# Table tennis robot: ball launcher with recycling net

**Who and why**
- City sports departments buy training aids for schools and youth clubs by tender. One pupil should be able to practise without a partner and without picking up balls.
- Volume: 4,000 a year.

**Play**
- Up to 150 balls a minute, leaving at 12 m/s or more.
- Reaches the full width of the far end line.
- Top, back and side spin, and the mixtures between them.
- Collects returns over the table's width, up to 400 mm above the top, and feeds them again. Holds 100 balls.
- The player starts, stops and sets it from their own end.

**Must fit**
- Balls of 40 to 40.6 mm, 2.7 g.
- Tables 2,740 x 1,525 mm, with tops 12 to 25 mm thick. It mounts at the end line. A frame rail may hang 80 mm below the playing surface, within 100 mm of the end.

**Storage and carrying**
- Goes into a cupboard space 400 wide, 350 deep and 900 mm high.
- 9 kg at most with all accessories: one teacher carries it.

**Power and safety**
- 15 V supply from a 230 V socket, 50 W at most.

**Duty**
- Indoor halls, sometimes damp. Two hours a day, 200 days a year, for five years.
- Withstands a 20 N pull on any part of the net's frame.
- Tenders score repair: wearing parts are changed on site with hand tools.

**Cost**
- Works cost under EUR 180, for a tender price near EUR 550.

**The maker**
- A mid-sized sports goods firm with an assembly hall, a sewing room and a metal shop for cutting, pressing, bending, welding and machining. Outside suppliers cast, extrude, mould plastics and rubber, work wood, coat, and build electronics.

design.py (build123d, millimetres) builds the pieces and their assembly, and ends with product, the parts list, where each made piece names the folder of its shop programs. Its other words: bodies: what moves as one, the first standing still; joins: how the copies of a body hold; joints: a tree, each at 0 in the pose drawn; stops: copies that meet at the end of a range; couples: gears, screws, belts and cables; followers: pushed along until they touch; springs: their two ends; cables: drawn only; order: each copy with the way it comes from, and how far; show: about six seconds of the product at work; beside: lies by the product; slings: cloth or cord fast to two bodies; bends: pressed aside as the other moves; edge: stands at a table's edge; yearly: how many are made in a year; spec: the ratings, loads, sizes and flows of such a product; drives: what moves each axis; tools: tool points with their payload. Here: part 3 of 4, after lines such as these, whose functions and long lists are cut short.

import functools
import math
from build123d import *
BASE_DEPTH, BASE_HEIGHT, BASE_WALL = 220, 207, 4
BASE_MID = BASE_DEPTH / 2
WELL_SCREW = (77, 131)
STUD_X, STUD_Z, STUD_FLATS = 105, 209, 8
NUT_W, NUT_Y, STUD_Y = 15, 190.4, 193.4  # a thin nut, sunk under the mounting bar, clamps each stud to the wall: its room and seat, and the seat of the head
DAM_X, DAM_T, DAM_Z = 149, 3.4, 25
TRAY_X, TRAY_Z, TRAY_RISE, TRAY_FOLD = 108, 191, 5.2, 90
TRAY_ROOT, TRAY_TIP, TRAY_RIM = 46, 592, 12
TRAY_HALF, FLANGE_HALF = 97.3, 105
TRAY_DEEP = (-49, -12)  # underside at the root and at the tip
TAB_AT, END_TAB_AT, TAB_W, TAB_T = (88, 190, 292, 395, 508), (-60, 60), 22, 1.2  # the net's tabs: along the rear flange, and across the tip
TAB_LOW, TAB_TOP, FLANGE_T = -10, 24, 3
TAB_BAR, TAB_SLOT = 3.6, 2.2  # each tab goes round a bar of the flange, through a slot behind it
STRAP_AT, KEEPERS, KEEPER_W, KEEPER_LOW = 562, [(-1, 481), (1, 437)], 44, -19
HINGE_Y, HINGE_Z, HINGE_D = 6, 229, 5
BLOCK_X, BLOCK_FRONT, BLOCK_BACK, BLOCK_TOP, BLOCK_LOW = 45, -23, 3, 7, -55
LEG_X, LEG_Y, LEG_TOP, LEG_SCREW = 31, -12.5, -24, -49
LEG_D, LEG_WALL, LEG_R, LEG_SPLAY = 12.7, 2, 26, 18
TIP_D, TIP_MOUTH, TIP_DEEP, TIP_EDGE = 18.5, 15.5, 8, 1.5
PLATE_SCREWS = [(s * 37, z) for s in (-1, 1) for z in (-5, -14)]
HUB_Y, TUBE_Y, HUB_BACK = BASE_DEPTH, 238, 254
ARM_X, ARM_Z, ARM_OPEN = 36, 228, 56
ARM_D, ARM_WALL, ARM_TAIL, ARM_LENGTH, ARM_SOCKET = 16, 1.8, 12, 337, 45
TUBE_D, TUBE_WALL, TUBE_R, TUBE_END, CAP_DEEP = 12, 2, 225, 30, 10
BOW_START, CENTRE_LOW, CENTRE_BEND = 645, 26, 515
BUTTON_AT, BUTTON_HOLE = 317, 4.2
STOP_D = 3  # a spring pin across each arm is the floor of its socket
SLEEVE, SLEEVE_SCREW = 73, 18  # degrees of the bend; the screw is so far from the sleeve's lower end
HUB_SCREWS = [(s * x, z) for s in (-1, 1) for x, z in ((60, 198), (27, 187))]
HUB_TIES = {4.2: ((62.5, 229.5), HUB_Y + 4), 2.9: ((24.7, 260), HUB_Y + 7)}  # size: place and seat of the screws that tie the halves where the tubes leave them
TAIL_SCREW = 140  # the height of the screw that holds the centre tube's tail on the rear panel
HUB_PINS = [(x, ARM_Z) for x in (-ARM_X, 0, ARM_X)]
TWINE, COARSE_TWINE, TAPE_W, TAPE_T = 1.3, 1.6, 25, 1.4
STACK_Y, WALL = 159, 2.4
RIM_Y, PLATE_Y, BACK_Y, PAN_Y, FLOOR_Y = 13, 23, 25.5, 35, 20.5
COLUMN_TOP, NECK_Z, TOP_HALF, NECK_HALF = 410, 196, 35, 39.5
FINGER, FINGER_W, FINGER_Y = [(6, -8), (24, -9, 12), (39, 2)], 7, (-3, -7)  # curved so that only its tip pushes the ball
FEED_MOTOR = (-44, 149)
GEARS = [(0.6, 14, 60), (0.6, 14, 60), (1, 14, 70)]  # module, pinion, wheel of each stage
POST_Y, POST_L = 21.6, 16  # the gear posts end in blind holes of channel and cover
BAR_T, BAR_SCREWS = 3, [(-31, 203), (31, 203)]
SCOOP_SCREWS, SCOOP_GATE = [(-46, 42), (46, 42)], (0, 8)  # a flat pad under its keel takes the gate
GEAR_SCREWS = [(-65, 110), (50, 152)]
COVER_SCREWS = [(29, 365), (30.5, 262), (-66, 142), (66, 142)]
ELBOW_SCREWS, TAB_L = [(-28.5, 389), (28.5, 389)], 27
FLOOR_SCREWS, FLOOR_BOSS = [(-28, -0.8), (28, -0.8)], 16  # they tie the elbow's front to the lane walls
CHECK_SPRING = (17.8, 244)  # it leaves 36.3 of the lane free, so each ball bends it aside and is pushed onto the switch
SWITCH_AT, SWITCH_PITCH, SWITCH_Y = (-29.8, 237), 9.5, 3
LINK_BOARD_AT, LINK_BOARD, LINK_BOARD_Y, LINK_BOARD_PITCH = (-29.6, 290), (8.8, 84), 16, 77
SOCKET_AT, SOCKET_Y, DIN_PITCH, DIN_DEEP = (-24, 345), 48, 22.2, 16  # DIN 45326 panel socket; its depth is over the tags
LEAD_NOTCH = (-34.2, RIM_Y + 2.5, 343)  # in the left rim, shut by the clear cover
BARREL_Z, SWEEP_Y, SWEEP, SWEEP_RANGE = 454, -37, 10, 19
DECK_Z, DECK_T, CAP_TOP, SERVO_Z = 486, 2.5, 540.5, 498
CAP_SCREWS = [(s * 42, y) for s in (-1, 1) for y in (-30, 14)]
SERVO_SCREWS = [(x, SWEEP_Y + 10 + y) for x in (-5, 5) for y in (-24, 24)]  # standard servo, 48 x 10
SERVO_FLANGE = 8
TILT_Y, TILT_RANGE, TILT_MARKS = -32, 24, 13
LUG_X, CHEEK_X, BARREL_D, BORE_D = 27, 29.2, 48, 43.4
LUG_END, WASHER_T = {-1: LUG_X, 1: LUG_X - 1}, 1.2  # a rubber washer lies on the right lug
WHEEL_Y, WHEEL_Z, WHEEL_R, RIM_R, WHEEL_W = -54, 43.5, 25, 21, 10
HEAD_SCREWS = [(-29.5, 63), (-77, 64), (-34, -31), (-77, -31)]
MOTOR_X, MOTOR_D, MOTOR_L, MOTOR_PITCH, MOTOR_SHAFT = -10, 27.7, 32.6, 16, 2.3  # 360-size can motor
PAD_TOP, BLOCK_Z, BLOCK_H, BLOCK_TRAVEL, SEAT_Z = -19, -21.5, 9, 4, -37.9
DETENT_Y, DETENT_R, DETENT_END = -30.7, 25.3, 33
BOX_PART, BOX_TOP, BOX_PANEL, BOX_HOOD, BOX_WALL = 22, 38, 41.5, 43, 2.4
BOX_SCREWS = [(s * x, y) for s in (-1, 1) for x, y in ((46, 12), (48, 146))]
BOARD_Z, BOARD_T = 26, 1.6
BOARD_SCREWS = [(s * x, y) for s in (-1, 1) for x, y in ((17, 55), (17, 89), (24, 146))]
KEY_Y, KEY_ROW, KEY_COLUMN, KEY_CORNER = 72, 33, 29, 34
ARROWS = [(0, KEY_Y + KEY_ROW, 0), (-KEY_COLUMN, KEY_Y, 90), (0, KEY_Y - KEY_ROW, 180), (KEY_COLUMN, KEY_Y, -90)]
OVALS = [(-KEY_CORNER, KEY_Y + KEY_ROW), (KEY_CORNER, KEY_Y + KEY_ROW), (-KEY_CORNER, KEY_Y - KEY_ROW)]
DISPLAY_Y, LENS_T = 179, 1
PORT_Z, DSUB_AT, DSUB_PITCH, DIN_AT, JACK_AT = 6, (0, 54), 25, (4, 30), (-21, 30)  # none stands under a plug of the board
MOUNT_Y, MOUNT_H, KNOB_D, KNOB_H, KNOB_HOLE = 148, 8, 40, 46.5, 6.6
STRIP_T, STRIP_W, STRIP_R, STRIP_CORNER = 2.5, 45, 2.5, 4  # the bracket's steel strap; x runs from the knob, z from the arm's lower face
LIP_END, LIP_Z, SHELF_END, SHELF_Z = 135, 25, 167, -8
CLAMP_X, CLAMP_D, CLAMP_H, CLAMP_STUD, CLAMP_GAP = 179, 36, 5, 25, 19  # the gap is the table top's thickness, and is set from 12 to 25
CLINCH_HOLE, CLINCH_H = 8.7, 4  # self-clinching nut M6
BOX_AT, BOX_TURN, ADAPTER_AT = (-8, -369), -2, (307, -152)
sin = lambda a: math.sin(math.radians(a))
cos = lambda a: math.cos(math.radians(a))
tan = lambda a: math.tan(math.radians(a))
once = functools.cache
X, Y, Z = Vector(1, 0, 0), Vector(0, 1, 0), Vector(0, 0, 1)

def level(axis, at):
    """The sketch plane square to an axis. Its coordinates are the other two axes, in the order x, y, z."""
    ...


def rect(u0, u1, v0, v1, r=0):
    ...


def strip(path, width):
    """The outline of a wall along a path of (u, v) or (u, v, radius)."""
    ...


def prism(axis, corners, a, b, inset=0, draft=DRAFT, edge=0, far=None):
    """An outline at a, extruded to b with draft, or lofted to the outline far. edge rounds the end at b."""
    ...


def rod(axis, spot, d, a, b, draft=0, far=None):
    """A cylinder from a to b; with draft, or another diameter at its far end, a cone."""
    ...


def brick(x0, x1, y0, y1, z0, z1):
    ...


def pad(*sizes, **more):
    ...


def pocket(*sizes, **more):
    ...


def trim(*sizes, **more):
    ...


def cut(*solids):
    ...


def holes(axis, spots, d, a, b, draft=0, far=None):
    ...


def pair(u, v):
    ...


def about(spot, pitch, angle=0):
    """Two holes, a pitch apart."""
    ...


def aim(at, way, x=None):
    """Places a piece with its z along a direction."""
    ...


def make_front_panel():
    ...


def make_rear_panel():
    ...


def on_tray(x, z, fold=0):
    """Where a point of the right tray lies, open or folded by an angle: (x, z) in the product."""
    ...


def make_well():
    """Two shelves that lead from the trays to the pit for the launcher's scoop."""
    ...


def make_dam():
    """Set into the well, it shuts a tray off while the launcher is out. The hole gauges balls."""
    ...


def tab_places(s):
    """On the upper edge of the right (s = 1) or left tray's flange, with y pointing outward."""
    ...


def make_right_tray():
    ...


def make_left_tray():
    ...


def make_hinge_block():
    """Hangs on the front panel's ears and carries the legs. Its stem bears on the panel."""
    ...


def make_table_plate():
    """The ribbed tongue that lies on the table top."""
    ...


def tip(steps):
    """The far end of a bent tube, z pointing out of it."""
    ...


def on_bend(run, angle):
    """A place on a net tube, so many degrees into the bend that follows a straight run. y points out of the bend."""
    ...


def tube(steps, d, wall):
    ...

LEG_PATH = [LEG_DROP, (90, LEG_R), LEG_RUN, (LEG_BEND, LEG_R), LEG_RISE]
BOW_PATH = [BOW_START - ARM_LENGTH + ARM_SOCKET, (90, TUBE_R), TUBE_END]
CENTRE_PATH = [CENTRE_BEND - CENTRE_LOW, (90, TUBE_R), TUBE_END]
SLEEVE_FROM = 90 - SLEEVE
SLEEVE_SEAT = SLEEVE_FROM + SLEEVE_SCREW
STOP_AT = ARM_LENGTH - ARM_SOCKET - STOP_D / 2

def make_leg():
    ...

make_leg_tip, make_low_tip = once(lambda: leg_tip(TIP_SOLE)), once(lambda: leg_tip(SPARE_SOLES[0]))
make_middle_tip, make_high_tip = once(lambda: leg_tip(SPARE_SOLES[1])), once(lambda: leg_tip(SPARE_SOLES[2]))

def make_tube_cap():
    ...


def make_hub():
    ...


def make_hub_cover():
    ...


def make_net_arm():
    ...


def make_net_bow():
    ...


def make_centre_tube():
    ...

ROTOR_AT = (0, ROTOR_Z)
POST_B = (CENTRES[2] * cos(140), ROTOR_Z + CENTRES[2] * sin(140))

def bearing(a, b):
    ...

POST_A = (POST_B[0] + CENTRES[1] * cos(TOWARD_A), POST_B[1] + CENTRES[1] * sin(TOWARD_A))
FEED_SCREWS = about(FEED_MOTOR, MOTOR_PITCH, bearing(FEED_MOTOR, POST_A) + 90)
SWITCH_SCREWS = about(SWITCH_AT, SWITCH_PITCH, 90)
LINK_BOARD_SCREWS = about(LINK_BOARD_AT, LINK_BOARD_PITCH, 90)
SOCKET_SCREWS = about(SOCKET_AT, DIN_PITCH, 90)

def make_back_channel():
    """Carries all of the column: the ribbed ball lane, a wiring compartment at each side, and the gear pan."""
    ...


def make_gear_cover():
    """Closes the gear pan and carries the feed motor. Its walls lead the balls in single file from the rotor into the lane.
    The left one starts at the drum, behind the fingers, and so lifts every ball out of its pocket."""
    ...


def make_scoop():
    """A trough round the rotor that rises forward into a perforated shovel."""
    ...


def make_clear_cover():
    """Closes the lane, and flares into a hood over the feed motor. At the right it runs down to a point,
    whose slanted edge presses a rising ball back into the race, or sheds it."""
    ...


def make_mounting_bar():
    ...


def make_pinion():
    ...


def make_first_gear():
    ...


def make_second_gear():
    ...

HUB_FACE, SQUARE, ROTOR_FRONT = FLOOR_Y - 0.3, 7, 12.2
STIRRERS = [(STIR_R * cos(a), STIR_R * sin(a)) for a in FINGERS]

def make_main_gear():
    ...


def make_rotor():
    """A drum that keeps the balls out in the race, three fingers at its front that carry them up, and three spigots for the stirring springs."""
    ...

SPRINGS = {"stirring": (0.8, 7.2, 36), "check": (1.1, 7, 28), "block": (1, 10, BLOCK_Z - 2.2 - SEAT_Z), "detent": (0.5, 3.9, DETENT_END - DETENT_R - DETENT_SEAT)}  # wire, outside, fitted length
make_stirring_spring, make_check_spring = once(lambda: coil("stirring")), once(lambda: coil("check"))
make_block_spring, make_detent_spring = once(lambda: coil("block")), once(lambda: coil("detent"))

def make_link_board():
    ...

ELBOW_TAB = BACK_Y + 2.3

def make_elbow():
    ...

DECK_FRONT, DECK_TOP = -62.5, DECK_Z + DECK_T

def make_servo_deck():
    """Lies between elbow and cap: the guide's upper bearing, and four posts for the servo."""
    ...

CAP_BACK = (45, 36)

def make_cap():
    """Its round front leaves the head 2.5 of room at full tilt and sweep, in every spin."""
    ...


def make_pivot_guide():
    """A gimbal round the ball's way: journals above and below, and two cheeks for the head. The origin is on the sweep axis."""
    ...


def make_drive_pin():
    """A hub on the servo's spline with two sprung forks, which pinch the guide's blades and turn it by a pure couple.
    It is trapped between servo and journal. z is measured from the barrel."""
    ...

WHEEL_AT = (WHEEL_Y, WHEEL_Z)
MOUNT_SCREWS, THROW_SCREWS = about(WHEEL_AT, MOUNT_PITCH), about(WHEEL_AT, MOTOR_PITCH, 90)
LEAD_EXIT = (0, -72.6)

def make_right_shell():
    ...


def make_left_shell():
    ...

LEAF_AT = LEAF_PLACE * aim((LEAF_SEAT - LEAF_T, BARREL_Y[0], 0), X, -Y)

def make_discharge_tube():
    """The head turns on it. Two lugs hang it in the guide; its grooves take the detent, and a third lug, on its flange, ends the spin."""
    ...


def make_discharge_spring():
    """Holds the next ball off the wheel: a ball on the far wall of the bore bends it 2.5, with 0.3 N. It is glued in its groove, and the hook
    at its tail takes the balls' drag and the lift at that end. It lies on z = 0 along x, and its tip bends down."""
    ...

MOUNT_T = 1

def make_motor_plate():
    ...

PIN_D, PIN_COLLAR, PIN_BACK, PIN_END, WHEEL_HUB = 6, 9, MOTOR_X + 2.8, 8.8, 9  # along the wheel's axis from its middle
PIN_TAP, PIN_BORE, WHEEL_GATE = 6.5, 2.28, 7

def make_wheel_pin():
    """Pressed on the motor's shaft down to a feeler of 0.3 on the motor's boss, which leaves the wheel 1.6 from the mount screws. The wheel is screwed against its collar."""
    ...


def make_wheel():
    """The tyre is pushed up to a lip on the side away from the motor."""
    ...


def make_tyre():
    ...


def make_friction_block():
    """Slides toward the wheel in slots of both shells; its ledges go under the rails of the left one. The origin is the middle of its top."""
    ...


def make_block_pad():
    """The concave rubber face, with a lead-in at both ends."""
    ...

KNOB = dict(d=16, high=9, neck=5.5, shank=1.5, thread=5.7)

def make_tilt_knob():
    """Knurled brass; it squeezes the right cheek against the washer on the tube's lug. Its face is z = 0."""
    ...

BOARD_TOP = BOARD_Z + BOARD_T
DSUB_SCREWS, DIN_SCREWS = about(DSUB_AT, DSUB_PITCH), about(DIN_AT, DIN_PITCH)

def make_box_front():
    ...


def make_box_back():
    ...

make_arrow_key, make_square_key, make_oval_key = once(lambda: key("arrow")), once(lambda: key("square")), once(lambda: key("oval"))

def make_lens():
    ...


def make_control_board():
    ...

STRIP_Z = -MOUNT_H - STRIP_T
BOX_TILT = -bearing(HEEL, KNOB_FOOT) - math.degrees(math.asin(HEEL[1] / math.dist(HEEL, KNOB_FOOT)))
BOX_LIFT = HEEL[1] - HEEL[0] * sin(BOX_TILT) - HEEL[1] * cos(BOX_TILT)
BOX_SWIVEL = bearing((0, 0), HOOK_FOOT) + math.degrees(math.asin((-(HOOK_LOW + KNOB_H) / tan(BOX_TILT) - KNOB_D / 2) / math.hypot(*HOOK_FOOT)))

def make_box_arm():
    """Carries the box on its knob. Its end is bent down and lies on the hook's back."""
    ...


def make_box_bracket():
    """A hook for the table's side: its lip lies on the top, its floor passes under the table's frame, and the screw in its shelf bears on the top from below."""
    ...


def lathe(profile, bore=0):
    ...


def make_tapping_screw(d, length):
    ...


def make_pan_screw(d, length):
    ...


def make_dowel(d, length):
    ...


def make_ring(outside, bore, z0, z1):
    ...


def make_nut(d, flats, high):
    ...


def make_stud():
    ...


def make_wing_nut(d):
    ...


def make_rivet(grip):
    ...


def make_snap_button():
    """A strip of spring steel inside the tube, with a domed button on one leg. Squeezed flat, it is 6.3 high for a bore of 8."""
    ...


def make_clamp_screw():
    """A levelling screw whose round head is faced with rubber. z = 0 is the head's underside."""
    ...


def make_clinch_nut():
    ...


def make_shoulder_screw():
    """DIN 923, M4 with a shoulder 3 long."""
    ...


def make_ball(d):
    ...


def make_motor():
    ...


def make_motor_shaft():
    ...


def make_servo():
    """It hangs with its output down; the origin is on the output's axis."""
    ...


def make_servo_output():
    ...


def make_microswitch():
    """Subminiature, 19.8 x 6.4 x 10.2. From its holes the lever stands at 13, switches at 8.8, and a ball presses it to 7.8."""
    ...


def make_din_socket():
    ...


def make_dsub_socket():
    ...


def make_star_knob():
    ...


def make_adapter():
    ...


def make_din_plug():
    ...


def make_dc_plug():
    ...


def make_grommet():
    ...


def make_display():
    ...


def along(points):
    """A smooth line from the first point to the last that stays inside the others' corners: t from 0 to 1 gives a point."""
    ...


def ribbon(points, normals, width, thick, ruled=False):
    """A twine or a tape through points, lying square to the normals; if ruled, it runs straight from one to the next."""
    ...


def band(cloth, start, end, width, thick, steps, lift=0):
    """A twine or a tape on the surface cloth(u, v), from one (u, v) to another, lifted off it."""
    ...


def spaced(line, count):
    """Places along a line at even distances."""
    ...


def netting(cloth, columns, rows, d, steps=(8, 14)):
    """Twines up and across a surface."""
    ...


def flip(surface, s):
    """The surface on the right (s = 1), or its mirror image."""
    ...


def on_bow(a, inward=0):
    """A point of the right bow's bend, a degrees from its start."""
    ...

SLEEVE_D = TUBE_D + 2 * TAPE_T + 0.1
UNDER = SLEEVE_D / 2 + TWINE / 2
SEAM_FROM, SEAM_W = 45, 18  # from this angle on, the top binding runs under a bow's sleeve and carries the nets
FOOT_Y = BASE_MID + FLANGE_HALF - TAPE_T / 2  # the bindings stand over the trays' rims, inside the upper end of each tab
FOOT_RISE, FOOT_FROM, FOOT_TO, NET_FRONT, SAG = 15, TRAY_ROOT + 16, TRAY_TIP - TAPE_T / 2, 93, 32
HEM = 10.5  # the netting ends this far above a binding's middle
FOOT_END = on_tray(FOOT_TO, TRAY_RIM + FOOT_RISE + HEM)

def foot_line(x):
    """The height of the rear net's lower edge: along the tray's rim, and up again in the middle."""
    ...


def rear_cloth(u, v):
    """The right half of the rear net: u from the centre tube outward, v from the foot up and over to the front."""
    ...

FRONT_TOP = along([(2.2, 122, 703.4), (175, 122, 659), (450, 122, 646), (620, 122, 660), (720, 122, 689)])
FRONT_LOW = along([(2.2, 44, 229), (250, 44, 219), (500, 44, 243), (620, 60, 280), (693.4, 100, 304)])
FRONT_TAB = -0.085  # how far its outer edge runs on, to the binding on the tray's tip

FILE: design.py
def front_cloth(u, v):
    return FRONT_LOW(u) + (FRONT_TOP(u) - FRONT_LOW(u)) * v - Vector(14 * u * max(math.sin(math.pi * v), 0), 0, 0)


def end_cloth(u, v):
    """Closes the end of the net over the tray's tip: u from the front to the back panel, v up to the seam under the bow."""
    seam = lambda u: on_bow(NET_FRONT + (SEAM_FROM - NET_FRONT) * u, UNDER + TAPE_T) + Vector(cos(ARM_OPEN), 0, -sin(ARM_OPEN)) * 5
    low, corner = Vector(FOOT_END[0] + (TAPE_T + TWINE) / 2, END_Y, FOOT_END[1]), rear_cloth(1, 0.68)
    front, rear = low + (seam(0) - low) * v, rear_cloth(1, 0.68 * v) + Vector(low.X - FOOT_END[0], 0, 0) * (1 - v) + (seam(1) - corner) * v
    return front + (rear - front) * u + (seam(u) - seam(0) * (1 - u) - seam(1) * u) * v + Vector(12 * math.sin(math.pi * u) * math.sin(math.pi * v), 0, 0)


TABLE_EDGE, END_Y, SIDE_MESH = -575, BASE_MID - FLANGE_HALF + 3, (19, 54)
HANG = TABLE_EDGE - 9
TAPE_STEPS, TAPE_OVER, STRANDS, STRAND_D = 70, 42, 9, 4
SIDE_ROWS = {
    1: [((762, -25, 603), (745, -30, 420), (746, -40, 242)), ((755, -60, 479), (728, -70, 325), (804, -85, 191)), ((736, -105, 354), (700, -120, 222), (818, -115, 140)),
        ((713, -165, 234), (667, -175, 136), (743, -135, 85)), ((690, -240, 134), (664, -245, 74), (678, -160, 12)), ((668, -330, 56), (686, -350, 40), (622, -313, 12)),
        ((625, -450, 3), (668, -465, 22), (604, -465, 12)), ((580, -555, 3), (620, -555, 8), (655, -555, 6)), ((572, HANG, 4), (616, HANG, 5), (662, HANG, 5)),
        ((569, HANG, -22), (616, HANG, -24), (663, HANG, -25)), ((563, HANG, -92), (610, HANG, -90), (658, HANG, -88)), ((557, HANG, -170), (588, HANG, -163), (619, HANG, -156)),
        ((550, HANG, -237), (568, HANG, -232), (586, HANG, -228)), ((540, HANG, -293), (542, HANG, -292), (544, HANG, -291))],
    -1: [((738, -25, 622), (742, -30, 437), (712, -35, 257)), ((724, -60, 500), (763, -70, 350), (731, -80, 240)), ((713, -105, 377), (764, -120, 262), (730, -140, 175)),
         ((695, -170, 258), (738, -190, 171), (701, -205, 90)), ((670, -260, 153), (697, -280, 90), (682, -245, 8)), ((637, -370, 69), (652, -380, 36), (605, -361, 4)),
         ((603, -480, 22), (616, -480, 10), (550, -465, 3)), ((576, -555, 12), (590, -555, 6), (533, -555, 3)), ((568, HANG - 6, 11), (586, HANG - 1, 6), (541, HANG, 4)),
         ((565, HANG - 6, -18), (582, HANG - 1, -22), (546, HANG, -22)), ((563, HANG - 6, -67), (573, HANG - 1, -69), (561, HANG, -71)), ((562, HANG - 4, -133), (549, HANG - 1, -125), (534, HANG, -116)),
         ((567, HANG - 2, -204), (546, HANG, -195), (524, HANG, -186)), ((575, HANG, -314), (573, HANG, -314), (571, HANG, -314))]}


@once
def side_cloth(s):
    """It runs on from the end panel: u from the upper edge to the lower, v toward the cord."""
    root = [end_cloth(0, v) - Y * TWINE / 2 for v in (0.98, 0.48)] + [Vector(FOOT_END[0] + TAPE_T, END_Y + 0.3, FOOT_END[1] - HEM)]
    upper, belly, lower = (along(edge) for edge in zip(root, *SIDE_ROWS[s]))
    return flip(lambda u, v: upper(v) * ((1 - u) * (1 - 2 * u)) + belly(v) * (4 * u * (1 - u)) + lower(v) * (u * (2 * u - 1)), s)


@once
def side_twines(s):
    """A long triangle: the twines along it follow the lower edge, and end one by one at the upper. Gives these, the twines across, and the last row on the table."""
    cloth, (columns, rows) = side_cloth(s), SIDE_MESH
    steps = spaced(lambda v: cloth(0.5, v), rows)
    lengthwise = [[cloth(max(1 - k / columns / (1 - n / rows), 0), steps[n]) for n in range(rows - k * rows // columns)] for k in range(columns)]
    return lengthwise, [[cloth(k / 24, v) for k in range(25)] for v in steps[1:-1]], sum(v <= TAPE_OVER / TAPE_STEPS for v in steps[1:])

@once
def side_tape(s, u):
    """The points and normals of the tape on an edge of a side net."""
    line = [side_cloth(s)(u, k / TAPE_STEPS) for k in range(TAPE_STEPS + 1)]
    faces = [Vector(-s * u * max(4 - k, 0), -min(max(p.Z / 80, (TABLE_EDGE + 30 - p.Y) / 40), 1), 0.1 + max(1 - abs(p.Z) / 200, 0)).normalized() for k, p in enumerate(line)]
    return [p + face * (TWINE + TAPE_T) / 2 for p, face in zip(line, faces)], faces


def hanging_end(s):
    lengthwise, across, last = side_twines(s)
    cords = [(TWINE, NET, line) for line in [line[last:] for line in lengthwise[1:]] + [line[::6] for line in across[last:]] if line[1:]]
    for u in (0, 1):
        line, faces = (run[TAPE_OVER - 1:] for run in side_tape(s, u))
        sides = [face.cross(b - a).normalized() for face, a, b in zip(faces, line[:1] + line, line[1:] + line[-1:])]
        pitch = (TAPE_W - STRAND_D) / (STRANDS - 1)
        cords += [(STRAND_D, GREY, [p + side * (pitch * (k - (STRANDS - 1) / 2)) for p, side in zip(line, sides)][1::2]) for k in range(STRANDS)]
    return cords


@once
def make_rear_net(s):
    return Compound(netting(flip(rear_cloth, s), 29, 27, TWINE, (10, 16)) + netting(flip(end_cloth, s), 8, 18, TWINE, (6, 6)))


@once
def make_front_net(s):
    """The head looks out through a window in the middle."""
    cloth, columns, rows, window = flip(front_cloth, s), 14, 9, (3, 2, 7)
    across = spaced(lambda u: cloth(u, 0.5), columns)
    runs = [((u, a), (u, b)) for k, u in enumerate(across) for a, b in (((0, window[1] / rows), (window[2] / rows, 1)) if k < window[0] else ((FRONT_TAB * (k == columns), 1),))]
    runs += [((across[window[0]] if window[1] < k < window[2] else 0, k / rows), (1, k / rows)) for k in range(rows + 1)]
    return Compound([band(cloth, a, b, COARSE_TWINE, COARSE_TWINE, 10) for a, b in runs])


@once
def make_side_net(s):
    lengthwise, across, last = side_twines(s)
    twines = [ribbon(line[:last + 1], [X] * len(line), TWINE, TWINE, True) for line in lengthwise]
    return Compound(twines + [ribbon(line, [(line[12] - line[0]).cross(line[24] - line[12] + Y / 2)] * len(line), TWINE, TWINE) for line in across[:last]])


@once
def make_side_binding(s):
    """Both edges of a side net. The upper tape runs on from the top binding, the lower one from the binding on the tray's tip."""
    return Compound([ribbon(line[:TAPE_OVER + 1], faces, TAPE_W, TAPE_T, True) for line, faces in (side_tape(s, u) for u in (0, 1))])


@once
def make_front_binding(s):
    cloth, lift = flip(front_cloth, s), s * (COARSE_TWINE + TAPE_T) / 2
    return Compound([band(cloth, a, b, TAPE_W - 3, TAPE_T, 10, lift) for a, b in (((0, 0), (1, 0)), ((0, 0.98), (1, 0.98)), ((0.9, FRONT_TAB), (0.99, 1)))])


@once
def make_top_binding(s):
    hem = flip(lambda u, v: rear_cloth(u, 1) + Vector(0, 0, 20 * v - 7 + 3 * u), s)
    seam = flip(lambda u, v: on_bow(SEAM_FROM + (NET_FRONT - SEAM_FROM) * u, (SLEEVE_D + TAPE_T) / 2) + Vector(cos(ARM_OPEN), 0, -sin(ARM_OPEN)) * v, s)
    return Compound([band(hem, (0.001, 0), (1.003, 0), SEAM_W, TAPE_T, 10, s * (TWINE + TAPE_T) / 2), band(seam, (0, 0), (1, 0), SEAM_W, TAPE_T, 16)])


@once
def make_straight_binding(length):
    with BuildPart() as p:
        pad("y", rect(-length / 2, length / 2, -TAPE_W / 2, TAPE_W / 2), -TAPE_T / 2, TAPE_T / 2, draft=0)
    return p.part


@once
def make_middle_binding():
    reach = on_tray(FOOT_FROM, TRAY_RIM + FOOT_RISE)[0] - 1.2
    with BuildPart() as p:
        pad("y", strip([(reach * k / 5, foot_line(reach * k / 5) - HEM) for k in range(-5, 6)], TAPE_W), -TAPE_T / 2, TAPE_T / 2, draft=0)
    return p.part


@once
def make_net_tab():
    """Hook-and-loop tape. Sewn to the outside of the net's binding, it is wrapped tight round the tray's rim and closes on itself.
    The origin is the flange's upper edge."""
    bar, half = rect(-TAB_BAR, 0, -FLANGE_T, 0), TAB_W / 2
    with BuildPart() as p:
        pad("x", rect(-TAB_BAR - TAB_T, TAB_T, -FLANGE_T - TAB_T, TAB_T, TAB_T), -half, half, draft=0)
        pad("x", rect(0, TAB_T, TAB_LOW, TAB_TOP), -half, half, draft=0)
        pocket("x", bar, -half, half, draft=0)
    return p.part


@once
def make_sleeve():
    """The pocket that a tube's bend is pushed into."""
    with BuildPart() as p:
        tube([(SLEEVE, TUBE_R), TUBE_END - CAP_DEEP - 0.2], SLEEVE_D, TAPE_T)
        cut(on_bend(0, SLEEVE_SCREW) * rod("y", (0, 0), 3, 0, 10))
    return p.part


@once
def make_cap_strap():
    """Hook-and-loop tape on the cap's back, for the folded net."""
    with BuildPart() as p:
        pad("z", strip([(15, TAPE_T / 2), (-34, TAPE_T / 2, 40), (-97, -30)], TAPE_T), -10, 10, draft=0)
    return p.part


STRAP_PATHS = {True: [(10, -TAPE_T / 2), (-14, -TAPE_T / 2, 14), (-66, -72)], False: [(10, -TAPE_T / 2), (-14, -TAPE_T / 2, 14), (-60, -5)]}


def buckle_place(hanging):
    bend, end = STRAP_PATHS[hanging][1:]
    return Pos(end[0], 0, end[1]) * Rot(0, -bearing(bend, end), 0) * Pos(3.2, 0, 0)


@once
def make_closing_strap(hanging):
    """The origin is the rivet, on the tray's underside. The far end is sewn into an eye round the buckle's bar."""
    eye = rect(-4, 4, -4, 4, 3.9)
    with BuildPart() as p:
        pad("y", strip(STRAP_PATHS[hanging], TAPE_T), -TAPE_W / 2, TAPE_W / 2, draft=0)
        add(buckle_place(hanging) * (prism("y", eye, -TAPE_W / 2, TAPE_W / 2, draft=0) - prism("y", eye, -TAPE_W, TAPE_W, inset=TAPE_T, draft=0)))
        holes("z", [(0, 0)], 4, -3, 1)
    return p.part


BUCKLE_HALF, BUCKLE_T, BUCKLE_BAR = 16, 10, 5
SOCKET_L, SOCKET_ROOM, PLUG_L, PRONG_L, CATCH_AT = 40, (13.5, 3.2), 17, 28, 14  # the barbs catch this far inside the socket's mouth


def strap_slot():
    """The room round a buckle's bar, which is its origin."""
    cut(brick(-4, 5.5, -TAPE_W / 2 - 0.5, TAPE_W / 2 + 0.5, -BUCKLE_T, BUCKLE_T) - rod("y", (0, 0), BUCKLE_BAR, -BUCKLE_HALF, BUCKLE_HALF))


@once
def make_buckle_socket():
    """The female half of a 25 mm side-release buckle: a flat sleeve with a window at each side for the plug's barbs."""
    half, (room, high) = BUCKLE_HALF, SOCKET_ROOM
    with BuildPart() as p:
        pad("z", rect(-3, SOCKET_L, -half, half, 3), -BUCKLE_T / 2, BUCKLE_T / 2, draft=0)
        trim("y", [(-4, -3, 2), (12, -BUCKLE_T / 2 + 0.1), (SOCKET_L + 1, -BUCKLE_T / 2 + 0.1), (SOCKET_L + 1, BUCKLE_T / 2 - 0.1), (12, BUCKLE_T / 2 - 0.1), (-4, 3, 2)], -half - 1, half + 1, draft=0)
        pocket("x", rect(-room, room, -high, high, 1), SOCKET_L, SOCKET_L - PRONG_L - 2, draft=0)
        for s in (-1, 1):
            pocket("z", [(11, s * (half + 1)), (14, s * 9, 4), (SOCKET_L - CATCH_AT, s * 9, 3), (SOCKET_L - CATCH_AT, s * (half + 1))], -BUCKLE_T, BUCKLE_T, draft=0)
        strap_slot()
    return p.part


@once
def make_buckle_plug():
    """The male half: a ladder lock, a guide tongue, and two sprung prongs whose barbs have a ramp and a square catch."""
    half, (room, high), end, catch = BUCKLE_HALF, SOCKET_ROOM, PLUG_L + PRONG_L, PLUG_L + CATCH_AT + 0.3
    prong = [(PLUG_L - 1, room - 0.3), (catch, room - 0.3), (catch, half - 0.3, 0.5), (catch + 5, half - 0.3, 8), (end, room - 2.5, 1), (end - 1, room - 5, 1), (catch - 2, room - 2.3, 10), (PLUG_L - 1, room - 3)]
    with BuildPart() as p:
        pad("z", rect(-3, PLUG_L, -half, half, 2), -BUCKLE_T / 2 + 1, BUCKLE_T / 2 - 1, draft=0, edge=1)
        for s in (-1, 1):
            pad("z", [(x, s * y, *r) for x, y, *r in prong], 0.2 - high, high - 0.2, draft=0)
        pad("z", rect(PLUG_L - 2, end - 3, -2.5, 2.5, 1.5), 0.2 - high, high - 0.2, draft=0)
        pocket("z", rect(8.5, 12, -TAPE_W / 2 - 0.5, TAPE_W / 2 + 0.5, 1), -BUCKLE_T, BUCKLE_T, draft=0)
        strap_slot()
    return p.part


# ---------------------------------------------------------------- places

FACING = Rot(90, 0, 0)  # z toward the player
SIDES = {-1: "left", 1: "right"}
TRAY = {s: Pos(s * TRAY_X, BASE_MID, TRAY_Z) * Rot(0, -s * TRAY_RISE, 0) for s in SIDES}
FLOOR_SLOPE = bearing((TRAY_ROOT, TRAY_DEEP[0]), (TRAY_TIP, TRAY_DEEP[1]))
STRAP = {s: TRAY[s] * Rot(0, 0, 90 - 90 * s) * Pos(STRAP_AT, 0, TRAY_DEEP[0] + (STRAP_AT - TRAY_ROOT) * tan(FLOOR_SLOPE)) * Rot(0, -FLOOR_SLOPE, 0) for s in SIDES}
TRAY_END = {s: TRAY[s] * Pos(s * TRAY_TIP, 0, TRAY_RIM) * Rot(0, 0, -90 * s) for s in SIDES}
BRACKET = Pos(0, HINGE_Y, HINGE_Z)
LEG = {s: BRACKET * Pos(s * LEG_X, LEG_Y, LEG_TOP) * Rot(0, 0, s * LEG_SPLAY) for s in SIDES}
ARM = {s: Pos(s * ARM_X, TUBE_Y, ARM_Z) * Rot(0, 180 + s * ARM_OPEN, 0) for s in SIDES}
BOW = {s: ARM[s] * Pos(0, 0, ARM_SOCKET - ARM_LENGTH) for s in SIDES}
CENTRE = Pos(0, TUBE_Y, CENTRE_LOW) * Rot(0, 180, 0)
COLUMN = Pos(0, STACK_Y, 0)
GUIDE = COLUMN * Pos(0, SWEEP_Y, BARREL_Z) * Rot(0, 0, SWEEP)
HEAD = GUIDE * Pos(0, TILT_Y, 0)
WHEEL = HEAD * aim((0, *WHEEL_AT), X, Y)
BOX = Pos(*BOX_AT, BOX_LIFT) * Rot(0, 0, BOX_TURN) * Rot(BOX_TILT, 0, 0)
STRIP = BOX * Pos(0, MOUNT_Y, STRIP_Z) * Rot(0, 0, BOX_SWIVEL)
CAP_LEAN = bearing((DECK_TOP, CAP_BACK[1]), (CAP_TOP, CAP_BACK[0]))
TIP = {s: LEG[s] * tip(LEG_PATH) for s in SIDES}
CLAMP = STRIP * Pos(CLAMP_X, 0, 0)
SLEEVE_SEATS = [BOW[s] * on_bend(BOW_PATH[0], SLEEVE_SEAT) for s in SIDES] + [CENTRE * on_bend(CENTRE_PATH[0], SLEEVE_SEAT)]


def meshed(wheel_at, wheel_turn, stage, pinion_at):
    """The turn at which a pinion's teeth lie in its wheel's gaps."""
    line, (_, small, large) = bearing(wheel_at, pinion_at), GEARS[stage]
    return line + 180 - 360 / small * (0.5 - (line - wheel_turn) * large / 360)


TURN_B = meshed(ROTOR_AT, 0, 2, POST_B)
TURN_A = meshed(POST_B, TURN_B, 1, POST_A)
TURN_MOTOR = meshed(POST_A, TURN_A, 0, FEED_MOTOR)


def geared(spot, turn=0):
    return COLUMN * Pos(spot[0], 0, spot[1]) * FACING * Rot(0, 0, turn)


def set_in(frame, axis, spots, at, way):
    """Places for screws: their heads bear at a level and look one way along the axis."""
    return [frame * aim(level(axis, at).from_local_coords(spot), {"x": X, "y": Y, "z": Z}[axis] * way) for spot in spots]


FEED = COLUMN * Pos(FEED_MOTOR[0], FLOOR_Y, FEED_MOTOR[1]) * FACING * Rot(0, 0, bearing(*FEED_SCREWS)) * Rot(180, 0, 0)
THROW = WHEEL * Pos(0, 0, MOTOR_X) * Rot(0, 0, 90)
ADAPTER = Pos(*ADAPTER_AT, 0) * Rot(0, 0, -3)
PLUGS = [aim((-452, -125, 8), (cos(45), sin(45), 0), Z), aim((-243, -315, 8), (cos(70), sin(70), 0), Z)]
DC_PLUG = aim((299, 112, 5), (-cos(75), -sin(75), 0), Z)
ORIGIN = Location()
FEED_SEATS, THROW_SEATS, LOCK_T = set_in(COLUMN, "y", FEED_SCREWS, PLATE_Y, 1), set_in(HEAD, "x", THROW_SCREWS, MOTOR_X + MOUNT_T, 1), 0.4
GROMMETS = set_in(COLUMN, "x", [LEAD_NOTCH[1:]], LEAD_NOTCH[0], -1) + set_in(HEAD, "z", [LEAD_EXIT], SEAT_Z, -1)

SCREWS = {  # name: size, length, places
    "Well screw": (4.2, 13, set_in(ORIGIN, "y", pair(*WELL_SCREW), 6, -1) + set_in(ORIGIN, "y", pair(*WELL_SCREW), BASE_DEPTH - 6, 1)),
    "Tray screw": (4.2, 25, set_in(ORIGIN, "y", pair(TRAY_X, TRAY_Z), 1.5, -1) + set_in(ORIGIN, "y", pair(TRAY_X, TRAY_Z), BASE_DEPTH - 1.5, 1)),
    "Hub screw": (4.2, 32, set_in(ORIGIN, "y", HUB_SCREWS, BASE_DEPTH - BASE_WALL, -1)),
    "Hub side screw": (4.2, 25, set_in(ORIGIN, "y", pair(*HUB_TIES[4.2][0]), HUB_TIES[4.2][1], -1)),
    "Hub top screw": (2.9, 19, set_in(ORIGIN, "y", pair(*HUB_TIES[2.9][0]), HUB_TIES[2.9][1], -1)),
    "Tail screw": (4.2, 25, set_in(ORIGIN, "y", [(0, TAIL_SCREW)], TUBE_Y + TUBE_D / 2, 1)),
    "Plate screw": (2.9, 13, set_in(BRACKET, "y", PLATE_SCREWS, BLOCK_FRONT - 3, -1)),
    "Leg screw": (2.9, 6.5, [set_in(LEG[s], "y", [(0, LEG_SCREW - LEG_TOP)], -LEG_D / 2, -1)[0] for s in SIDES]),
    "Sleeve screw": (2.9, 6.5, [set_in(seat, "y", [(0, 0)], SLEEVE_D / 2, 1)[0] for seat in SLEEVE_SEATS]),
    "Gear cover screw": (2.9, 9.5, set_in(COLUMN, "y", GEAR_SCREWS, FLOOR_Y, -1)),
    "Scoop screw": (2.9, 13, set_in(COLUMN, "y", SCOOP_SCREWS, FLOOR_Y - 3.45, -1)),
    "Rotor screw": (2.9, 9.5, set_in(COLUMN, "y", [ROTOR_AT], ROTOR_FRONT, -1)),
    "Switch screw": (2.2, 13, set_in(COLUMN, "y", SWITCH_SCREWS, SWITCH_Y - 6.4, -1)),
    "Link board screw": (2.2, 6.5, set_in(COLUMN, "y", LINK_BOARD_SCREWS, LINK_BOARD_Y - BOARD_T, -1)),
    "Socket screw": (2.2, 6.5, set_in(COLUMN, "y", SOCKET_SCREWS, SOCKET_Y + 1, 1) + set_in(BOX, "z", DIN_SCREWS + DSUB_SCREWS, PORT_Z - 1, -1)),
    "Bar screw": (2.9, 9.5, set_in(COLUMN, "y", BAR_SCREWS, BACK_Y + BAR_T, 1)),
    "Cover screw": (2.9, 13, set_in(COLUMN, "y", COVER_SCREWS, BACK_Y, 1)),
    "Elbow screw": (2.9, 9.5, set_in(COLUMN, "y", ELBOW_SCREWS, ELBOW_TAB - 0.16, 1)),
    "Elbow floor screw": (2.9, 13, set_in(COLUMN, "z", FLOOR_SCREWS, COLUMN_TOP + 2.2, 1)),
    "Servo screw": (2.9, 9.5, set_in(COLUMN, "z", SERVO_SCREWS, SERVO_Z + SERVO_FLANGE + 2.5, 1)),
    "Cap screw": (2.9, 13, set_in(COLUMN, "z", CAP_SCREWS, DECK_TOP + DECK_T, 1)),
    "Mount screw": (2.9, 9.5, set_in(HEAD, "x", MOUNT_SCREWS, MOTOR_X + MOUNT_T, 1)),
    "Head screw": (2.9, 13, set_in(HEAD, "x", HEAD_SCREWS, 3.5, 1)),
    "Board screw": (2.9, 9.5, set_in(BOX, "z", BOARD_SCREWS, BOARD_Z, -1)),
    "Box screw": (2.9, 13, set_in(BOX, "z", BOX_SCREWS, BOX_PART - 3, -1)),
}


def screws(name):
    size, length, places = SCREWS[name]
    return [place * make_tapping_screw(size, length) for place in places]


if __name__ == "__main__":
    assembly = Compound(children=[
        ORIGIN * make_well(),  # Well-1
        ORIGIN * make_front_panel(),  # Front panel-1
        Pos(0, BASE_DEPTH, 0) * Rot(0, 0, 180) * make_rear_panel(),  # Rear panel-1
        *screws("Well screw"),  # Well screw
        *screws("Tray screw"),  # Tray screw
        *[Pos(s * DAM_X, BASE_MID, DAM_Z) * make_dam() for s in SIDES],  # Ball dam
        TRAY[-1] * make_left_tray(),  # Left tray-1
        TRAY[1] * make_right_tray(),  # Right tray-1
        *[TRAY[s] * place * make_net_tab() for s in SIDES for place in tab_places(s)],  # Net tab
        STRAP[-1] * make_closing_strap(False),  # Short strap-1
        STRAP[1] * make_closing_strap(True),  # Closing strap-1
        *[STRAP[s] * Pos(0, 0, BASE_WALL) * make_rivet(BASE_WALL + TAPE_T) for s in SIDES],  # Strap rivet
        STRAP[-1] * buckle_place(False) * make_buckle_socket(),  # Buckle socket-1
        STRAP[1] * buckle_place(True) * make_buckle_plug(),  # Buckle plug-1
        BRACKET * make_hinge_block(),  # Hinge block-1
        BRACKET * make_table_plate(),  # Table plate-1
        *screws("Plate screw"),  # Plate screw
        BRACKET * aim((-55, 0, 0), X) * make_dowel(HINGE_D, 110),  # Hinge pin-1
        *[LEG[s] * make_leg() for s in SIDES],  # Leg
        *[TIP[s] * make_leg_tip() for s in SIDES],  # Leg tip
        *screws("Leg screw"),  # Leg screw
        ORIGIN * make_hub(),  # Hub-1
        ORIGIN * make_hub_cover(),  # Hub cover-1
        *screws("Hub screw"),  # Hub screw
        *screws("Hub side screw"),  # Hub side screw
        *screws("Hub top screw"),  # Hub top screw
        *screws("Tail screw"),  # Tail screw
        *[place * make_dowel(5, 28) for place in set_in(ORIGIN, "y", HUB_PINS, TUBE_Y - 14, 1)],  # Hub pin
        *[ARM[s] * Pos(0, 0, ARM_TAIL) * make_net_arm() for s in SIDES],  # Net arm
        *[ARM[s] * aim((0, 0, -STOP_AT), X) * make_ring(STOP_D, STOP_D - 1.2, -ARM_D / 2, ARM_D / 2) for s in SIDES],  # Stop pin
        *[BOW[s] * make_net_bow() for s in SIDES],  # Net bow
        *[ARM[s] * Pos(0, 0, -BUTTON_AT) * make_snap_button() for s in SIDES],  # Snap button
        CENTRE * make_centre_tube(),  # Centre tube-1
        *[place * make_tube_cap() for place in (BOW[-1] * tip(BOW_PATH), BOW[1] * tip(BOW_PATH), CENTRE * tip(CENTRE_PATH))],  # Tube cap
        *[BOW[s] * on_bend(BOW_PATH[0], SLEEVE_FROM) * make_sleeve() for s in SIDES],  # Bow sleeve
        CENTRE * on_bend(CENTRE_PATH[0], SLEEVE_FROM) * make_sleeve(),  # Centre sleeve-1
        *screws("Sleeve screw"),  # Sleeve screw
        *[TRAY[s] * Pos(s * (FOOT_FROM + FOOT_TO) / 2, FOOT_Y - BASE_MID, TRAY_RIM + FOOT_RISE) * make_straight_binding(FOOT_TO - FOOT_FROM) for s in SIDES],  # Foot binding
        *[TRAY_END[s] * Pos(0, -TAPE_T / 2, FOOT_RISE) * make_straight_binding(2 * (BASE_MID - END_Y)) for s in SIDES],  # End binding
        Pos(0, FOOT_Y, 0) * make_middle_binding(),  # Middle binding-1
        ORIGIN * make_rear_net(-1),  # Left rear net-1
        ORIGIN * make_rear_net(1),  # Right rear net-1
        ORIGIN * make_top_binding(-1),  # Left top binding-1
        ORIGIN * make_top_binding(1),  # Right top binding-1
        ORIGIN * make_front_net(-1),  # Left front net-1
        ORIGIN * make_front_net(1),  # Right front net-1
        ORIGIN * make_front_binding(-1),  # Left front binding-1
        ORIGIN * make_front_binding(1),  # Right front binding-1
        ORIGIN * make_side_net(-1),  # Left side net-1
        ORIGIN * make_side_net(1),  # Right side net-1
        ORIGIN * make_side_binding(-1),  # Left side binding-1
        ORIGIN * make_side_binding(1),  # Right side binding-1
        *[aim((s * STUD_X, STUD_Y, STUD_Z), Y, X) * make_stud() for s in SIDES],  # Stud
        *[aim((s * STUD_X, NUT_Y, STUD_Z), -Y, X) * make_nut(5, STUD_FLATS, 2.5) for s in SIDES],  # Stud nut
        *[COLUMN * Pos(s * STUD_X, BACK_Y, STUD_Z) * FACING * Rot(0, 0, 90) * make_wing_nut(5) for s in SIDES],  # Wing nut
        COLUMN * make_back_channel(),  # Back channel-1
        COLUMN * Pos(0, BACK_Y + BAR_T, 0) * FACING * make_mounting_bar(),  # Mounting bar-1
        *screws("Bar screw"),  # Bar screw
        *[place * make_dowel(3, POST_L) for place in set_in(COLUMN, "y", [POST_A, POST_B], POST_Y, 1)],  # Gear post
        geared(ROTOR_AT) * make_main_gear(),  # Main gear-1
        geared(POST_B, TURN_B) * make_second_gear(),  # Second gear-1
        geared(POST_A, TURN_A) * make_first_gear(),  # First gear-1
        geared(FEED_MOTOR, TURN_MOTOR) * make_pinion(),  # Pinion-1
        COLUMN * make_gear_cover(),  # Gear cover-1
        *screws("Gear cover screw"),  # Gear cover screw
        FEED * make_motor(),  # Feed motor-1
        FEED * make_motor_shaft(),  # Feed motor shaft-1
        *[place * make_ring(5.5, 2.7, 0, LOCK_T) for place in FEED_SEATS + THROW_SEATS],  # Lock washer
        *[place * Pos(0, 0, LOCK_T) * make_pan_screw(2.5, 6) for place in FEED_SEATS],  # Feed motor screw
        geared(ROTOR_AT) * make_rotor(),  # Rotor-1
        *screws("Rotor screw"),  # Rotor screw
        *[geared(ROTOR_AT) * Pos(x, y, -FINGER_Y[1]) * make_stirring_spring() for x, y in STIRRERS],  # Stirring spring
        COLUMN * make_scoop(),  # Scoop-1
        *screws("Scoop screw"),  # Scoop screw
        geared(CHECK_SPRING) * Pos(0, 0, -FLOOR_Y) * make_check_spring(),  # Check spring-1
        COLUMN * Pos(SWITCH_AT[0], SWITCH_Y, SWITCH_AT[1]) * make_microswitch(),  # Ball switch-1
        *screws("Switch screw"),  # Switch screw
        geared(LINK_BOARD_AT) * Pos(0, 0, -LINK_BOARD_Y) * make_link_board(),  # Link board-1
        *screws("Link board screw"),  # Link board screw
        COLUMN * aim((SOCKET_AT[0], SOCKET_Y, SOCKET_AT[1]), Y, Z) * make_din_socket(),  # Link socket-1
        BOX * aim((*DIN_AT, PORT_Z), -Z, X) * make_din_socket(),  # Link socket-2
        *screws("Socket screw"),  # Socket screw
        *[place * make_grommet() for place in GROMMETS],  # Lead grommet
        COLUMN * make_clear_cover(),  # Clear cover-1
        *screws("Cover screw"),  # Cover screw
        COLUMN * make_elbow(),  # Elbow-1
        *screws("Elbow screw"),  # Elbow screw
        *screws("Elbow floor screw"),  # Elbow floor screw
        GUIDE * make_pivot_guide(),  # Pivot guide-1
        COLUMN * make_servo_deck(),  # Servo deck-1
        GUIDE * make_drive_pin(),  # Drive pin-1
        COLUMN * Pos(0, SWEEP_Y, SERVO_Z) * make_servo(),  # Sweep servo-1
        COLUMN * Pos(0, SWEEP_Y, SERVO_Z) * Rot(0, 0, SWEEP) * make_servo_output(),  # Sweep servo output-1
        *screws("Servo screw"),  # Servo screw
        COLUMN * make_cap(),  # Cap-1
        *screws("Cap screw"),  # Cap screw
        COLUMN * Pos(0, CAP_BACK[0], DECK_TOP) * Rot(CAP_LEAN, 0, 0) * Pos(0, 0, 37) * make_cap_strap(),  # Cap strap-1
        HEAD * make_discharge_tube(),  # Discharge tube-1
        *[place * make_ring(5, 4, -4, 0) for s in SIDES for place in set_in(HEAD, "x", [(0, 0)], s * LUG_END[s], s)],  # Lug insert
        HEAD * aim((LUG_END[1], 0, 0), X) * make_ring(12.5, 5.7, 0, WASHER_T),  # Friction washer-1
        HEAD * aim((-LUG_X - 3, 0, 0), -X) * make_shoulder_screw(),  # Pivot screw-1
        HEAD * aim((CHEEK_X, 0, 0), X) * make_tilt_knob(),  # Tilt knob-1
        HEAD * LEAF_AT * make_discharge_spring(),  # Discharge spring-1
        HEAD * make_left_shell(),  # Left shell-1
        HEAD * make_right_shell(),  # Right shell-1
        *screws("Head screw"),  # Head screw
        HEAD * Pos(-DETENT_R, DETENT_Y, 0) * make_ball(4),  # Detent ball-1
        HEAD * aim((-DETENT_END, DETENT_Y, 0), X) * make_detent_spring(),  # Detent spring-1

        THROW * make_motor(),  # Throw motor-1
        THROW * make_motor_shaft(),  # Throw motor shaft-1
        WHEEL * Pos(0, 0, MOTOR_X) * make_motor_plate(),  # Motor plate-1
        *[place * Pos(0, 0, LOCK_T) * make_pan_screw(2.5, 5) for place in THROW_SEATS],  # Throw motor screw
        *screws("Mount screw"),  # Mount screw
        WHEEL * make_wheel_pin(),  # Wheel pin-1
        WHEEL * make_wheel(),  # Throw wheel-1
        WHEEL * make_tyre(),  # Tyre-1
        WHEEL * Pos(0, 0, WHEEL_HUB) * make_ring(9, 3.2, 0, 0.8),  # Wheel washer-1
        WHEEL * Pos(0, 0, WHEEL_HUB + 0.8) * make_pan_screw(3, 6),  # Wheel screw-1
        HEAD * Pos(0, WHEEL_Y, BLOCK_Z) * make_friction_block(),  # Friction block-1
        HEAD * Pos(0, WHEEL_Y, BLOCK_Z) * make_block_pad(),  # Block pad-1
        HEAD * Pos(0, WHEEL_Y, SEAT_Z) * make_block_spring(),  # Block spring-1
        BOX * make_box_back(),  # Box back-1
        BOX * make_box_front(),  # Box front-1
        *screws("Box screw"),  # Box screw
        BOX * Pos(0, 0, BOARD_Z) * make_control_board(),  # Control board-1
        *screws("Board screw"),  # Board screw
        BOX * Pos(0, DISPLAY_Y, BOARD_TOP) * make_display(),  # Display-1
        BOX * Pos(0, 0, BOX_HOOD - LENS_T) * make_lens(),  # Display window-1
        *[BOX * Pos(x, y, BOARD_TOP) * Rot(0, 0, a) * make_arrow_key() for x, y, a in ARROWS],  # Arrow key
        BOX * Pos(0, KEY_Y, BOARD_TOP) * make_square_key(),  # Menu key-1
        BOX * Pos(*OVALS[0], BOARD_TOP) * make_oval_key(),  # Test key-1
        BOX * Pos(*OVALS[1], BOARD_TOP) * make_oval_key(),  # Power key-1
        BOX * Pos(*OVALS[2], BOARD_TOP) * make_oval_key(),  # Start stop key-1
        BOX * aim((*DSUB_AT, PORT_Z), -Z, X) * make_dsub_socket(),  # Serial socket-1
        BOX * aim((*JACK_AT, PORT_Z), -Z, X) * (lathe([(3.25, -13), (3.25, -8), (4, -8), (4, 0), (5, 0), (5, 2)]) - rod("z", (0, 0), 5.6, 2, -7)),  # Power jack-1
        BOX * Pos(*JACK_AT, PORT_Z + BOX_WALL) * make_nut(8, 13, 4),  # Jack nut-1
        STRIP * aim((0, 0, STRIP_T), -Z) * make_ring(7, 6, -8, 0),  # Box insert-1
        STRIP * make_box_arm(),  # Box arm-1
        STRIP * make_box_bracket(),  # Box bracket-1
        BOX * aim((0, MOUNT_Y, STRIP_Z), -Z, X) * make_star_knob(),  # Star knob-1
        CLAMP * aim((0, 0, SHELF_Z - STRIP_T), -Z, X) * make_clinch_nut(),  # Clinch nut-1
        CLAMP * Pos(0, 0, LIP_Z - STRIP_T - CLAMP_GAP - CLAMP_H) * make_clamp_screw(),  # Clamp screw-1
        CLAMP * aim((0, 0, SHELF_Z - STRIP_T - CLINCH_H), -Z, (cos(65), sin(65), 0)) * make_wing_nut(6),  # Clamp nut-1
        ADAPTER * make_adapter(),  # Power adapter-1
        DC_PLUG * make_dc_plug(),  # Power plug-1
        *[place * make_din_plug() for place in PLUGS],  # Link plug
        *[Pos(280, y, TIP_DEEP) * make_low_tip() for y in (-260, -300)],  # Low tip
        *[Pos(320, y, TIP_DEEP) * make_middle_tip() for y in (-260, -300)],  # Middle tip
        *[Pos(360, y, TIP_DEEP) * make_high_tip() for y in (-260, -300)],  # High tip
    ])


# ---------------------------------------------------------------- the product

def many(name, *numbers):
    """The copies of a piece: all up to one number, or from one number to another."""
    return [f"{name}-{k}" for k in range(numbers[0] if numbers[1:] else 1, numbers[-1] + 1)]


def one(*names):
    return [f"{name}-1" for name in names]


def made(folder, material="ABS", finish="black plastic", **more):
    return {"folder": folder, "material": material, "finish": finish, **more}


def bought(name, material, finish, grams, **more):
    return {"bought": name, "material": material, "finish": finish, "grams": grams, **more}


def cloth(name, finish, grams):
    return bought(name, "fabric", finish + " fabric", grams)


def thread(male, d, pitch, spot, a, b):
    return {"male": male, "d": d, "pitch": pitch, "from": [*spot, a], "to": [*spot, b]}


def point(frame, *at):
    return [round(v, 3) for v in (frame * Pos(*at)).position]


def way(frame, v):
    return [round(c, 5) for c in (frame * Pos(v)).position - frame.position]


def hinge(name, on, moves, frame, at, axis, **more):
    return {"name": name, "type": "hinge", "on": on, "moves": moves, "at": point(frame, *at), "axis": way(frame, axis), **more}


def put(copies, side=None, travel=30, frame=ORIGIN, **more):
    return {"put": copies if isinstance(copies, list) else [copies], **({"from": way(frame, side), "travel": travel} if side else {}), **more}


def drive_in(name, *numbers):
    """The step at which tapping screws go in, along their own axes."""
    _, length, places = SCREWS[name]
    numbers = numbers or (len(places),)
    return put(many(name, *numbers), Z, length + 3, places[numbers[-1] - 1])


def group(name, *steps):
    return {"group": name, "steps": list(steps)}


def wire(d, colour, *runs, look="plastic"):
    """A cable or cord through runs of (body, frame, points)."""
    return {"d": d, "finish": f"{colour} {look}", "through": [[body, point(frame, *at)] for body, frame, *points in runs for at in points]}


HANDS = [("left", "Left", -1, 1), ("right", "Right", 1, 2)]
TABS = {k: many("Net tab", (k - 1) * len(tab_places(s)) + 1, k * len(tab_places(s))) for _, _, s, k in HANDS}
BUCKLES = [("Short strap-1", "Buckle socket-1"), ("Closing strap-1", "Buckle plug-1")]
SPARE_TIPS = many("Low tip", 2) + many("Middle tip", 2) + many("High tip", 2)
GREY, DARK, NET, STEEL = "#59606b", "#44434d", "#c3c584", "mild steel S235"
MOTOR_THREADS = [thread(False, 2.5, 0.45, spot, 0, -4.5) for spot in about((0, 0), MOTOR_PITCH)]
FEED_UNIT, THROW_UNIT = "brushed DC motor RS-360, 12 V, 6500 rpm, 7 mNm, with suppression capacitors", "brushed DC motor RS-360, 15 V, 14000 rpm, 10 mNm, with suppression capacitors"
SERVO_UNIT = "standard hobby servo with potentiometer and 25-tooth spline, 5 V, 0.35 Nm"

PIECES = {
    "Well": made("well"), "Front panel": made("front_panel"), "Rear panel": made("rear_panel"), "Ball dam": made("dam"),
    "Left tray": made("left_tray"), "Right tray": made("right_tray"),
    "Hinge block": made("hinge_block", "PA6-GF30"), "Table plate": made("table_plate", "PA6-GF30"),
    "Leg": made("leg", STEEL, "black paint"), "Leg tip": made("leg_tip", "rubber", "black rubber"),
    "Low tip": made("low_tip", "rubber", "black rubber"), "Middle tip": made("middle_tip", "rubber", "black rubber"), "High tip": made("high_tip", "rubber", "black rubber"),
    "Hub": made("hub"), "Hub cover": made("hub_cover"), "Tube cap": made("tube_cap", "rubber", "black rubber"),
    "Net arm": made("net_arm", STEEL, "black paint"), "Net bow": made("net_bow", STEEL, "black paint"), "Centre tube": made("centre_tube", STEEL, "black paint"),
    "Back channel": made("back_channel"), "Gear cover": made("gear_cover"), "Scoop": made("scoop"), "Clear cover": made("clear_cover", "PC", "clear"),
    "Mounting bar": made("mounting_bar", STEEL, "black paint"),
    "Pinion": made("pinion", "PA6", "#e4dcc4 plastic"), "First gear": made("first_gear", "acetal (POM)", "white plastic"),
    "Second gear": made("second_gear", "PA6", "#e4dcc4 plastic"), "Main gear": made("main_gear", "acetal (POM)", "white plastic"), "Rotor": made("rotor", "acetal (POM)"),
    **{f"{name.title()} spring": made(f"{name}_spring", "stainless spring steel 302", "stainless steel", flexible=name in ("stirring", "check")) for name in SPRINGS},
    "Link board": made("link_board", "FR4", "green plastic"), "Control board": made("control_board", "FR4", "green plastic"),
    "Elbow": made("elbow"), "Servo deck": made("servo_deck"), "Cap": made("cap"),
    "Pivot guide": made("pivot_guide", "acetal (POM)"), "Drive pin": made("drive_pin", "acetal (POM)", "white plastic"),
    "Left shell": made("left_shell"), "Right shell": made("right_shell"), "Discharge tube": made("discharge_tube", "PA6"),
    "Discharge spring": made("discharge_spring", "stainless spring steel 301", "stainless steel", flexible=True),
    "Motor plate": made("motor_plate", "galvanised steel DX51D", "zinc steel"),
    "Wheel pin": made("wheel_pin", "brass C360", "brass", threads=[thread(False, 3, 0.5, (0, 0), PIN_END, PIN_END - PIN_TAP)]),  # this thread and the wheel screw's are left-hand
    "Throw wheel": made("wheel"), "Tyre": made("tyre", "rubber", "black rubber"),
    "Friction block": made("friction_block"), "Block pad": made("block_pad", "rubber", "black rubber"),
    "Tilt knob": made("tilt_knob", "brass C360", "brass", threads=[thread(True, 4, 0.7, (0, 0), -KNOB["shank"] - 1.2, -KNOB["shank"] - KNOB["thread"])]),
    "Box back": made("box_back"), "Box front": made("box_front"), "Display window": made("lens", "acrylic", "clear"),
    "Arrow key": made("arrow_key", "silicone", "white plastic"), "Menu key": made("square_key", "silicone", "white plastic"),
    "Test key": made("oval_key", "silicone", "yellow plastic"), "Power key": made("oval_key", "silicone", "orange plastic"), "Start stop key": made("oval_key", "silicone", "#35a566 plastic"),
    "Box arm": made("box_arm", STEEL, "black paint"), "Box bracket": made("box_bracket", STEEL, "black paint"),

    **{name: {"bought": f"TAPPING {size}x{length}"} for name, (size, length, _) in SCREWS.items()},
    "Feed motor screw": {"bought": "ISO7045 M2.5x6"}, "Throw motor screw": {"bought": "ISO7045 M2.5x5"},
    "Hinge pin": bought(f"hinge pin {HINGE_D} x 110, knurled at one end", "steel", "zinc steel", 17), "Hub pin": {"bought": "ISO2338 5x28"}, "Gear post": {"bought": f"ISO2338 3x{POST_L}"},
    "Stud": {"bought": "ISO4017 M5x20"}, "Stud nut": {"bought": "ISO4035 M5"}, "Wing nut": {"bought": "DIN315 M5"}, "Strap rivet": {"bought": f"RIVET 4x{BASE_WALL + TAPE_T:g}"},
    "Lug insert": {"bought": "INSERT M4x4"}, "Box insert": {"bought": "INSERT M6x8"}, "Clamp nut": {"bought": "DIN315 M6"},
    "Clinch nut": {"bought": "CLINCH M6"}, "Stop pin": bought(f"ISO 8752 spring pin {STOP_D} x {ARM_D}", "spring steel", "blackened steel", 0.5),
    "Detent ball": {"bought": "BALL 4"}, "Power jack": {"bought": "JACK 5.5x2.1"}, "Jack nut": {"bought": "ISO4035 M8x1"},
    "Pivot screw": bought("DIN 923 shoulder screw M4, shoulder 3", "steel", "zinc steel", 2, threads=[thread(True, 4, 0.7, (0, 0), -3, -8)]),
    "Wheel screw": bought("ISO 7045 screw M3x6, left-hand", "steel", "zinc steel", 0.7, threads=[thread(True, 3, 0.5, (0, 0), 0, -6)]),
    "Friction washer": bought("self-adhesive rubber washer 12.5 x 5.7 x 1.2", "rubber", "black rubber", 0.15),
    "Lock washer": bought("DIN 6798 A serrated lock washer 2.7", "spring steel", "zinc steel", 0.05),
    "Lead grommet": bought("strain-relief grommet for a hole of 5 and a twin lead of 2.8", "rubber", "black rubber", 0.1),
    "Wheel washer": bought("ISO 7093 washer M3", "steel", "zinc steel", 0.4),
    "Snap button": bought("single-ended snap button 4 mm for 12 mm tube", "spring steel", "zinc steel", 1, flexible=True),
    "Feed motor": bought(FEED_UNIT, "steel", "zinc steel", 60, threads=MOTOR_THREADS), "Feed motor shaft": bought(FEED_UNIT, "steel", "steel", 1.5),
    "Throw motor": bought(THROW_UNIT, "steel", "zinc steel", 60, threads=MOTOR_THREADS), "Throw motor shaft": bought(THROW_UNIT, "steel", "steel", 1.5),
    "Sweep servo": bought(SERVO_UNIT, "ABS", "black plastic", 40), "Sweep servo output": bought(SERVO_UNIT, "PA6", "white plastic", 2),
    "Ball switch": bought("subminiature microswitch with lever, 5 V 0.1 A", "PA6", "black plastic", 2),
    "Link socket": bought("DIN 45326 panel socket, 8 pins, 4 A", "steel", "nickel", 6),
    "Serial socket": bought("D-sub 9 panel socket", "steel", "nickel", 7),
    "Display": bought("graphic LCD module 128 x 64, SPI, 5 V 20 mA", "glass", "#c9dcc6 plastic", 24),
    "Star knob": bought("star knob 40 with stud M6x12", "PA6", "black plastic", 24, threads=[thread(True, 6, 1, (0, 0), 0, -12)]),
    "Clamp screw": bought(f"levelling screw M6x{CLAMP_STUD} with rubber-faced round head {CLAMP_D}", "steel", "#55555a plastic", 22, threads=[thread(True, 6, 1, (0, 0), 0, -CLAMP_STUD)]),
    "Power adapter": bought("plug-in power adapter 230 V to 15 V 3.6 A, on a lead of 5 m with two cores of 1 mm2", "ABS", "black plastic", 190),
    "Power plug": bought("DC plug 5.5 x 2.1, moulded on the adapter's lead", "PVC", "black plastic", 5),
    "Link plug": bought("DIN 45326 plug, 8 pins, 4 A, moulded on the link cable", "PVC", "#c8c8c4 plastic", 14),
    "Buckle socket": bought("side-release buckle 25 mm, female half", "acetal (POM)", "black plastic", 6), "Buckle plug": bought("side-release buckle 25 mm, male half", "acetal (POM)", "black plastic", 5),
    "Short strap": cloth("webbing 25 mm, 70 long", "black", 2), "Closing strap": cloth("webbing 25 mm, 130 long", "black", 3),
    "Cap strap": cloth("hook-and-loop tape 20 mm", GREY, 3), "Net tab": cloth(f"hook-and-loop tape {TAB_W} mm, 55 long", DARK, 0.6),
    **{name: cloth("tubular webbing 12 mm, 310 long", DARK, 9) for name in ("Bow sleeve", "Centre sleeve")},
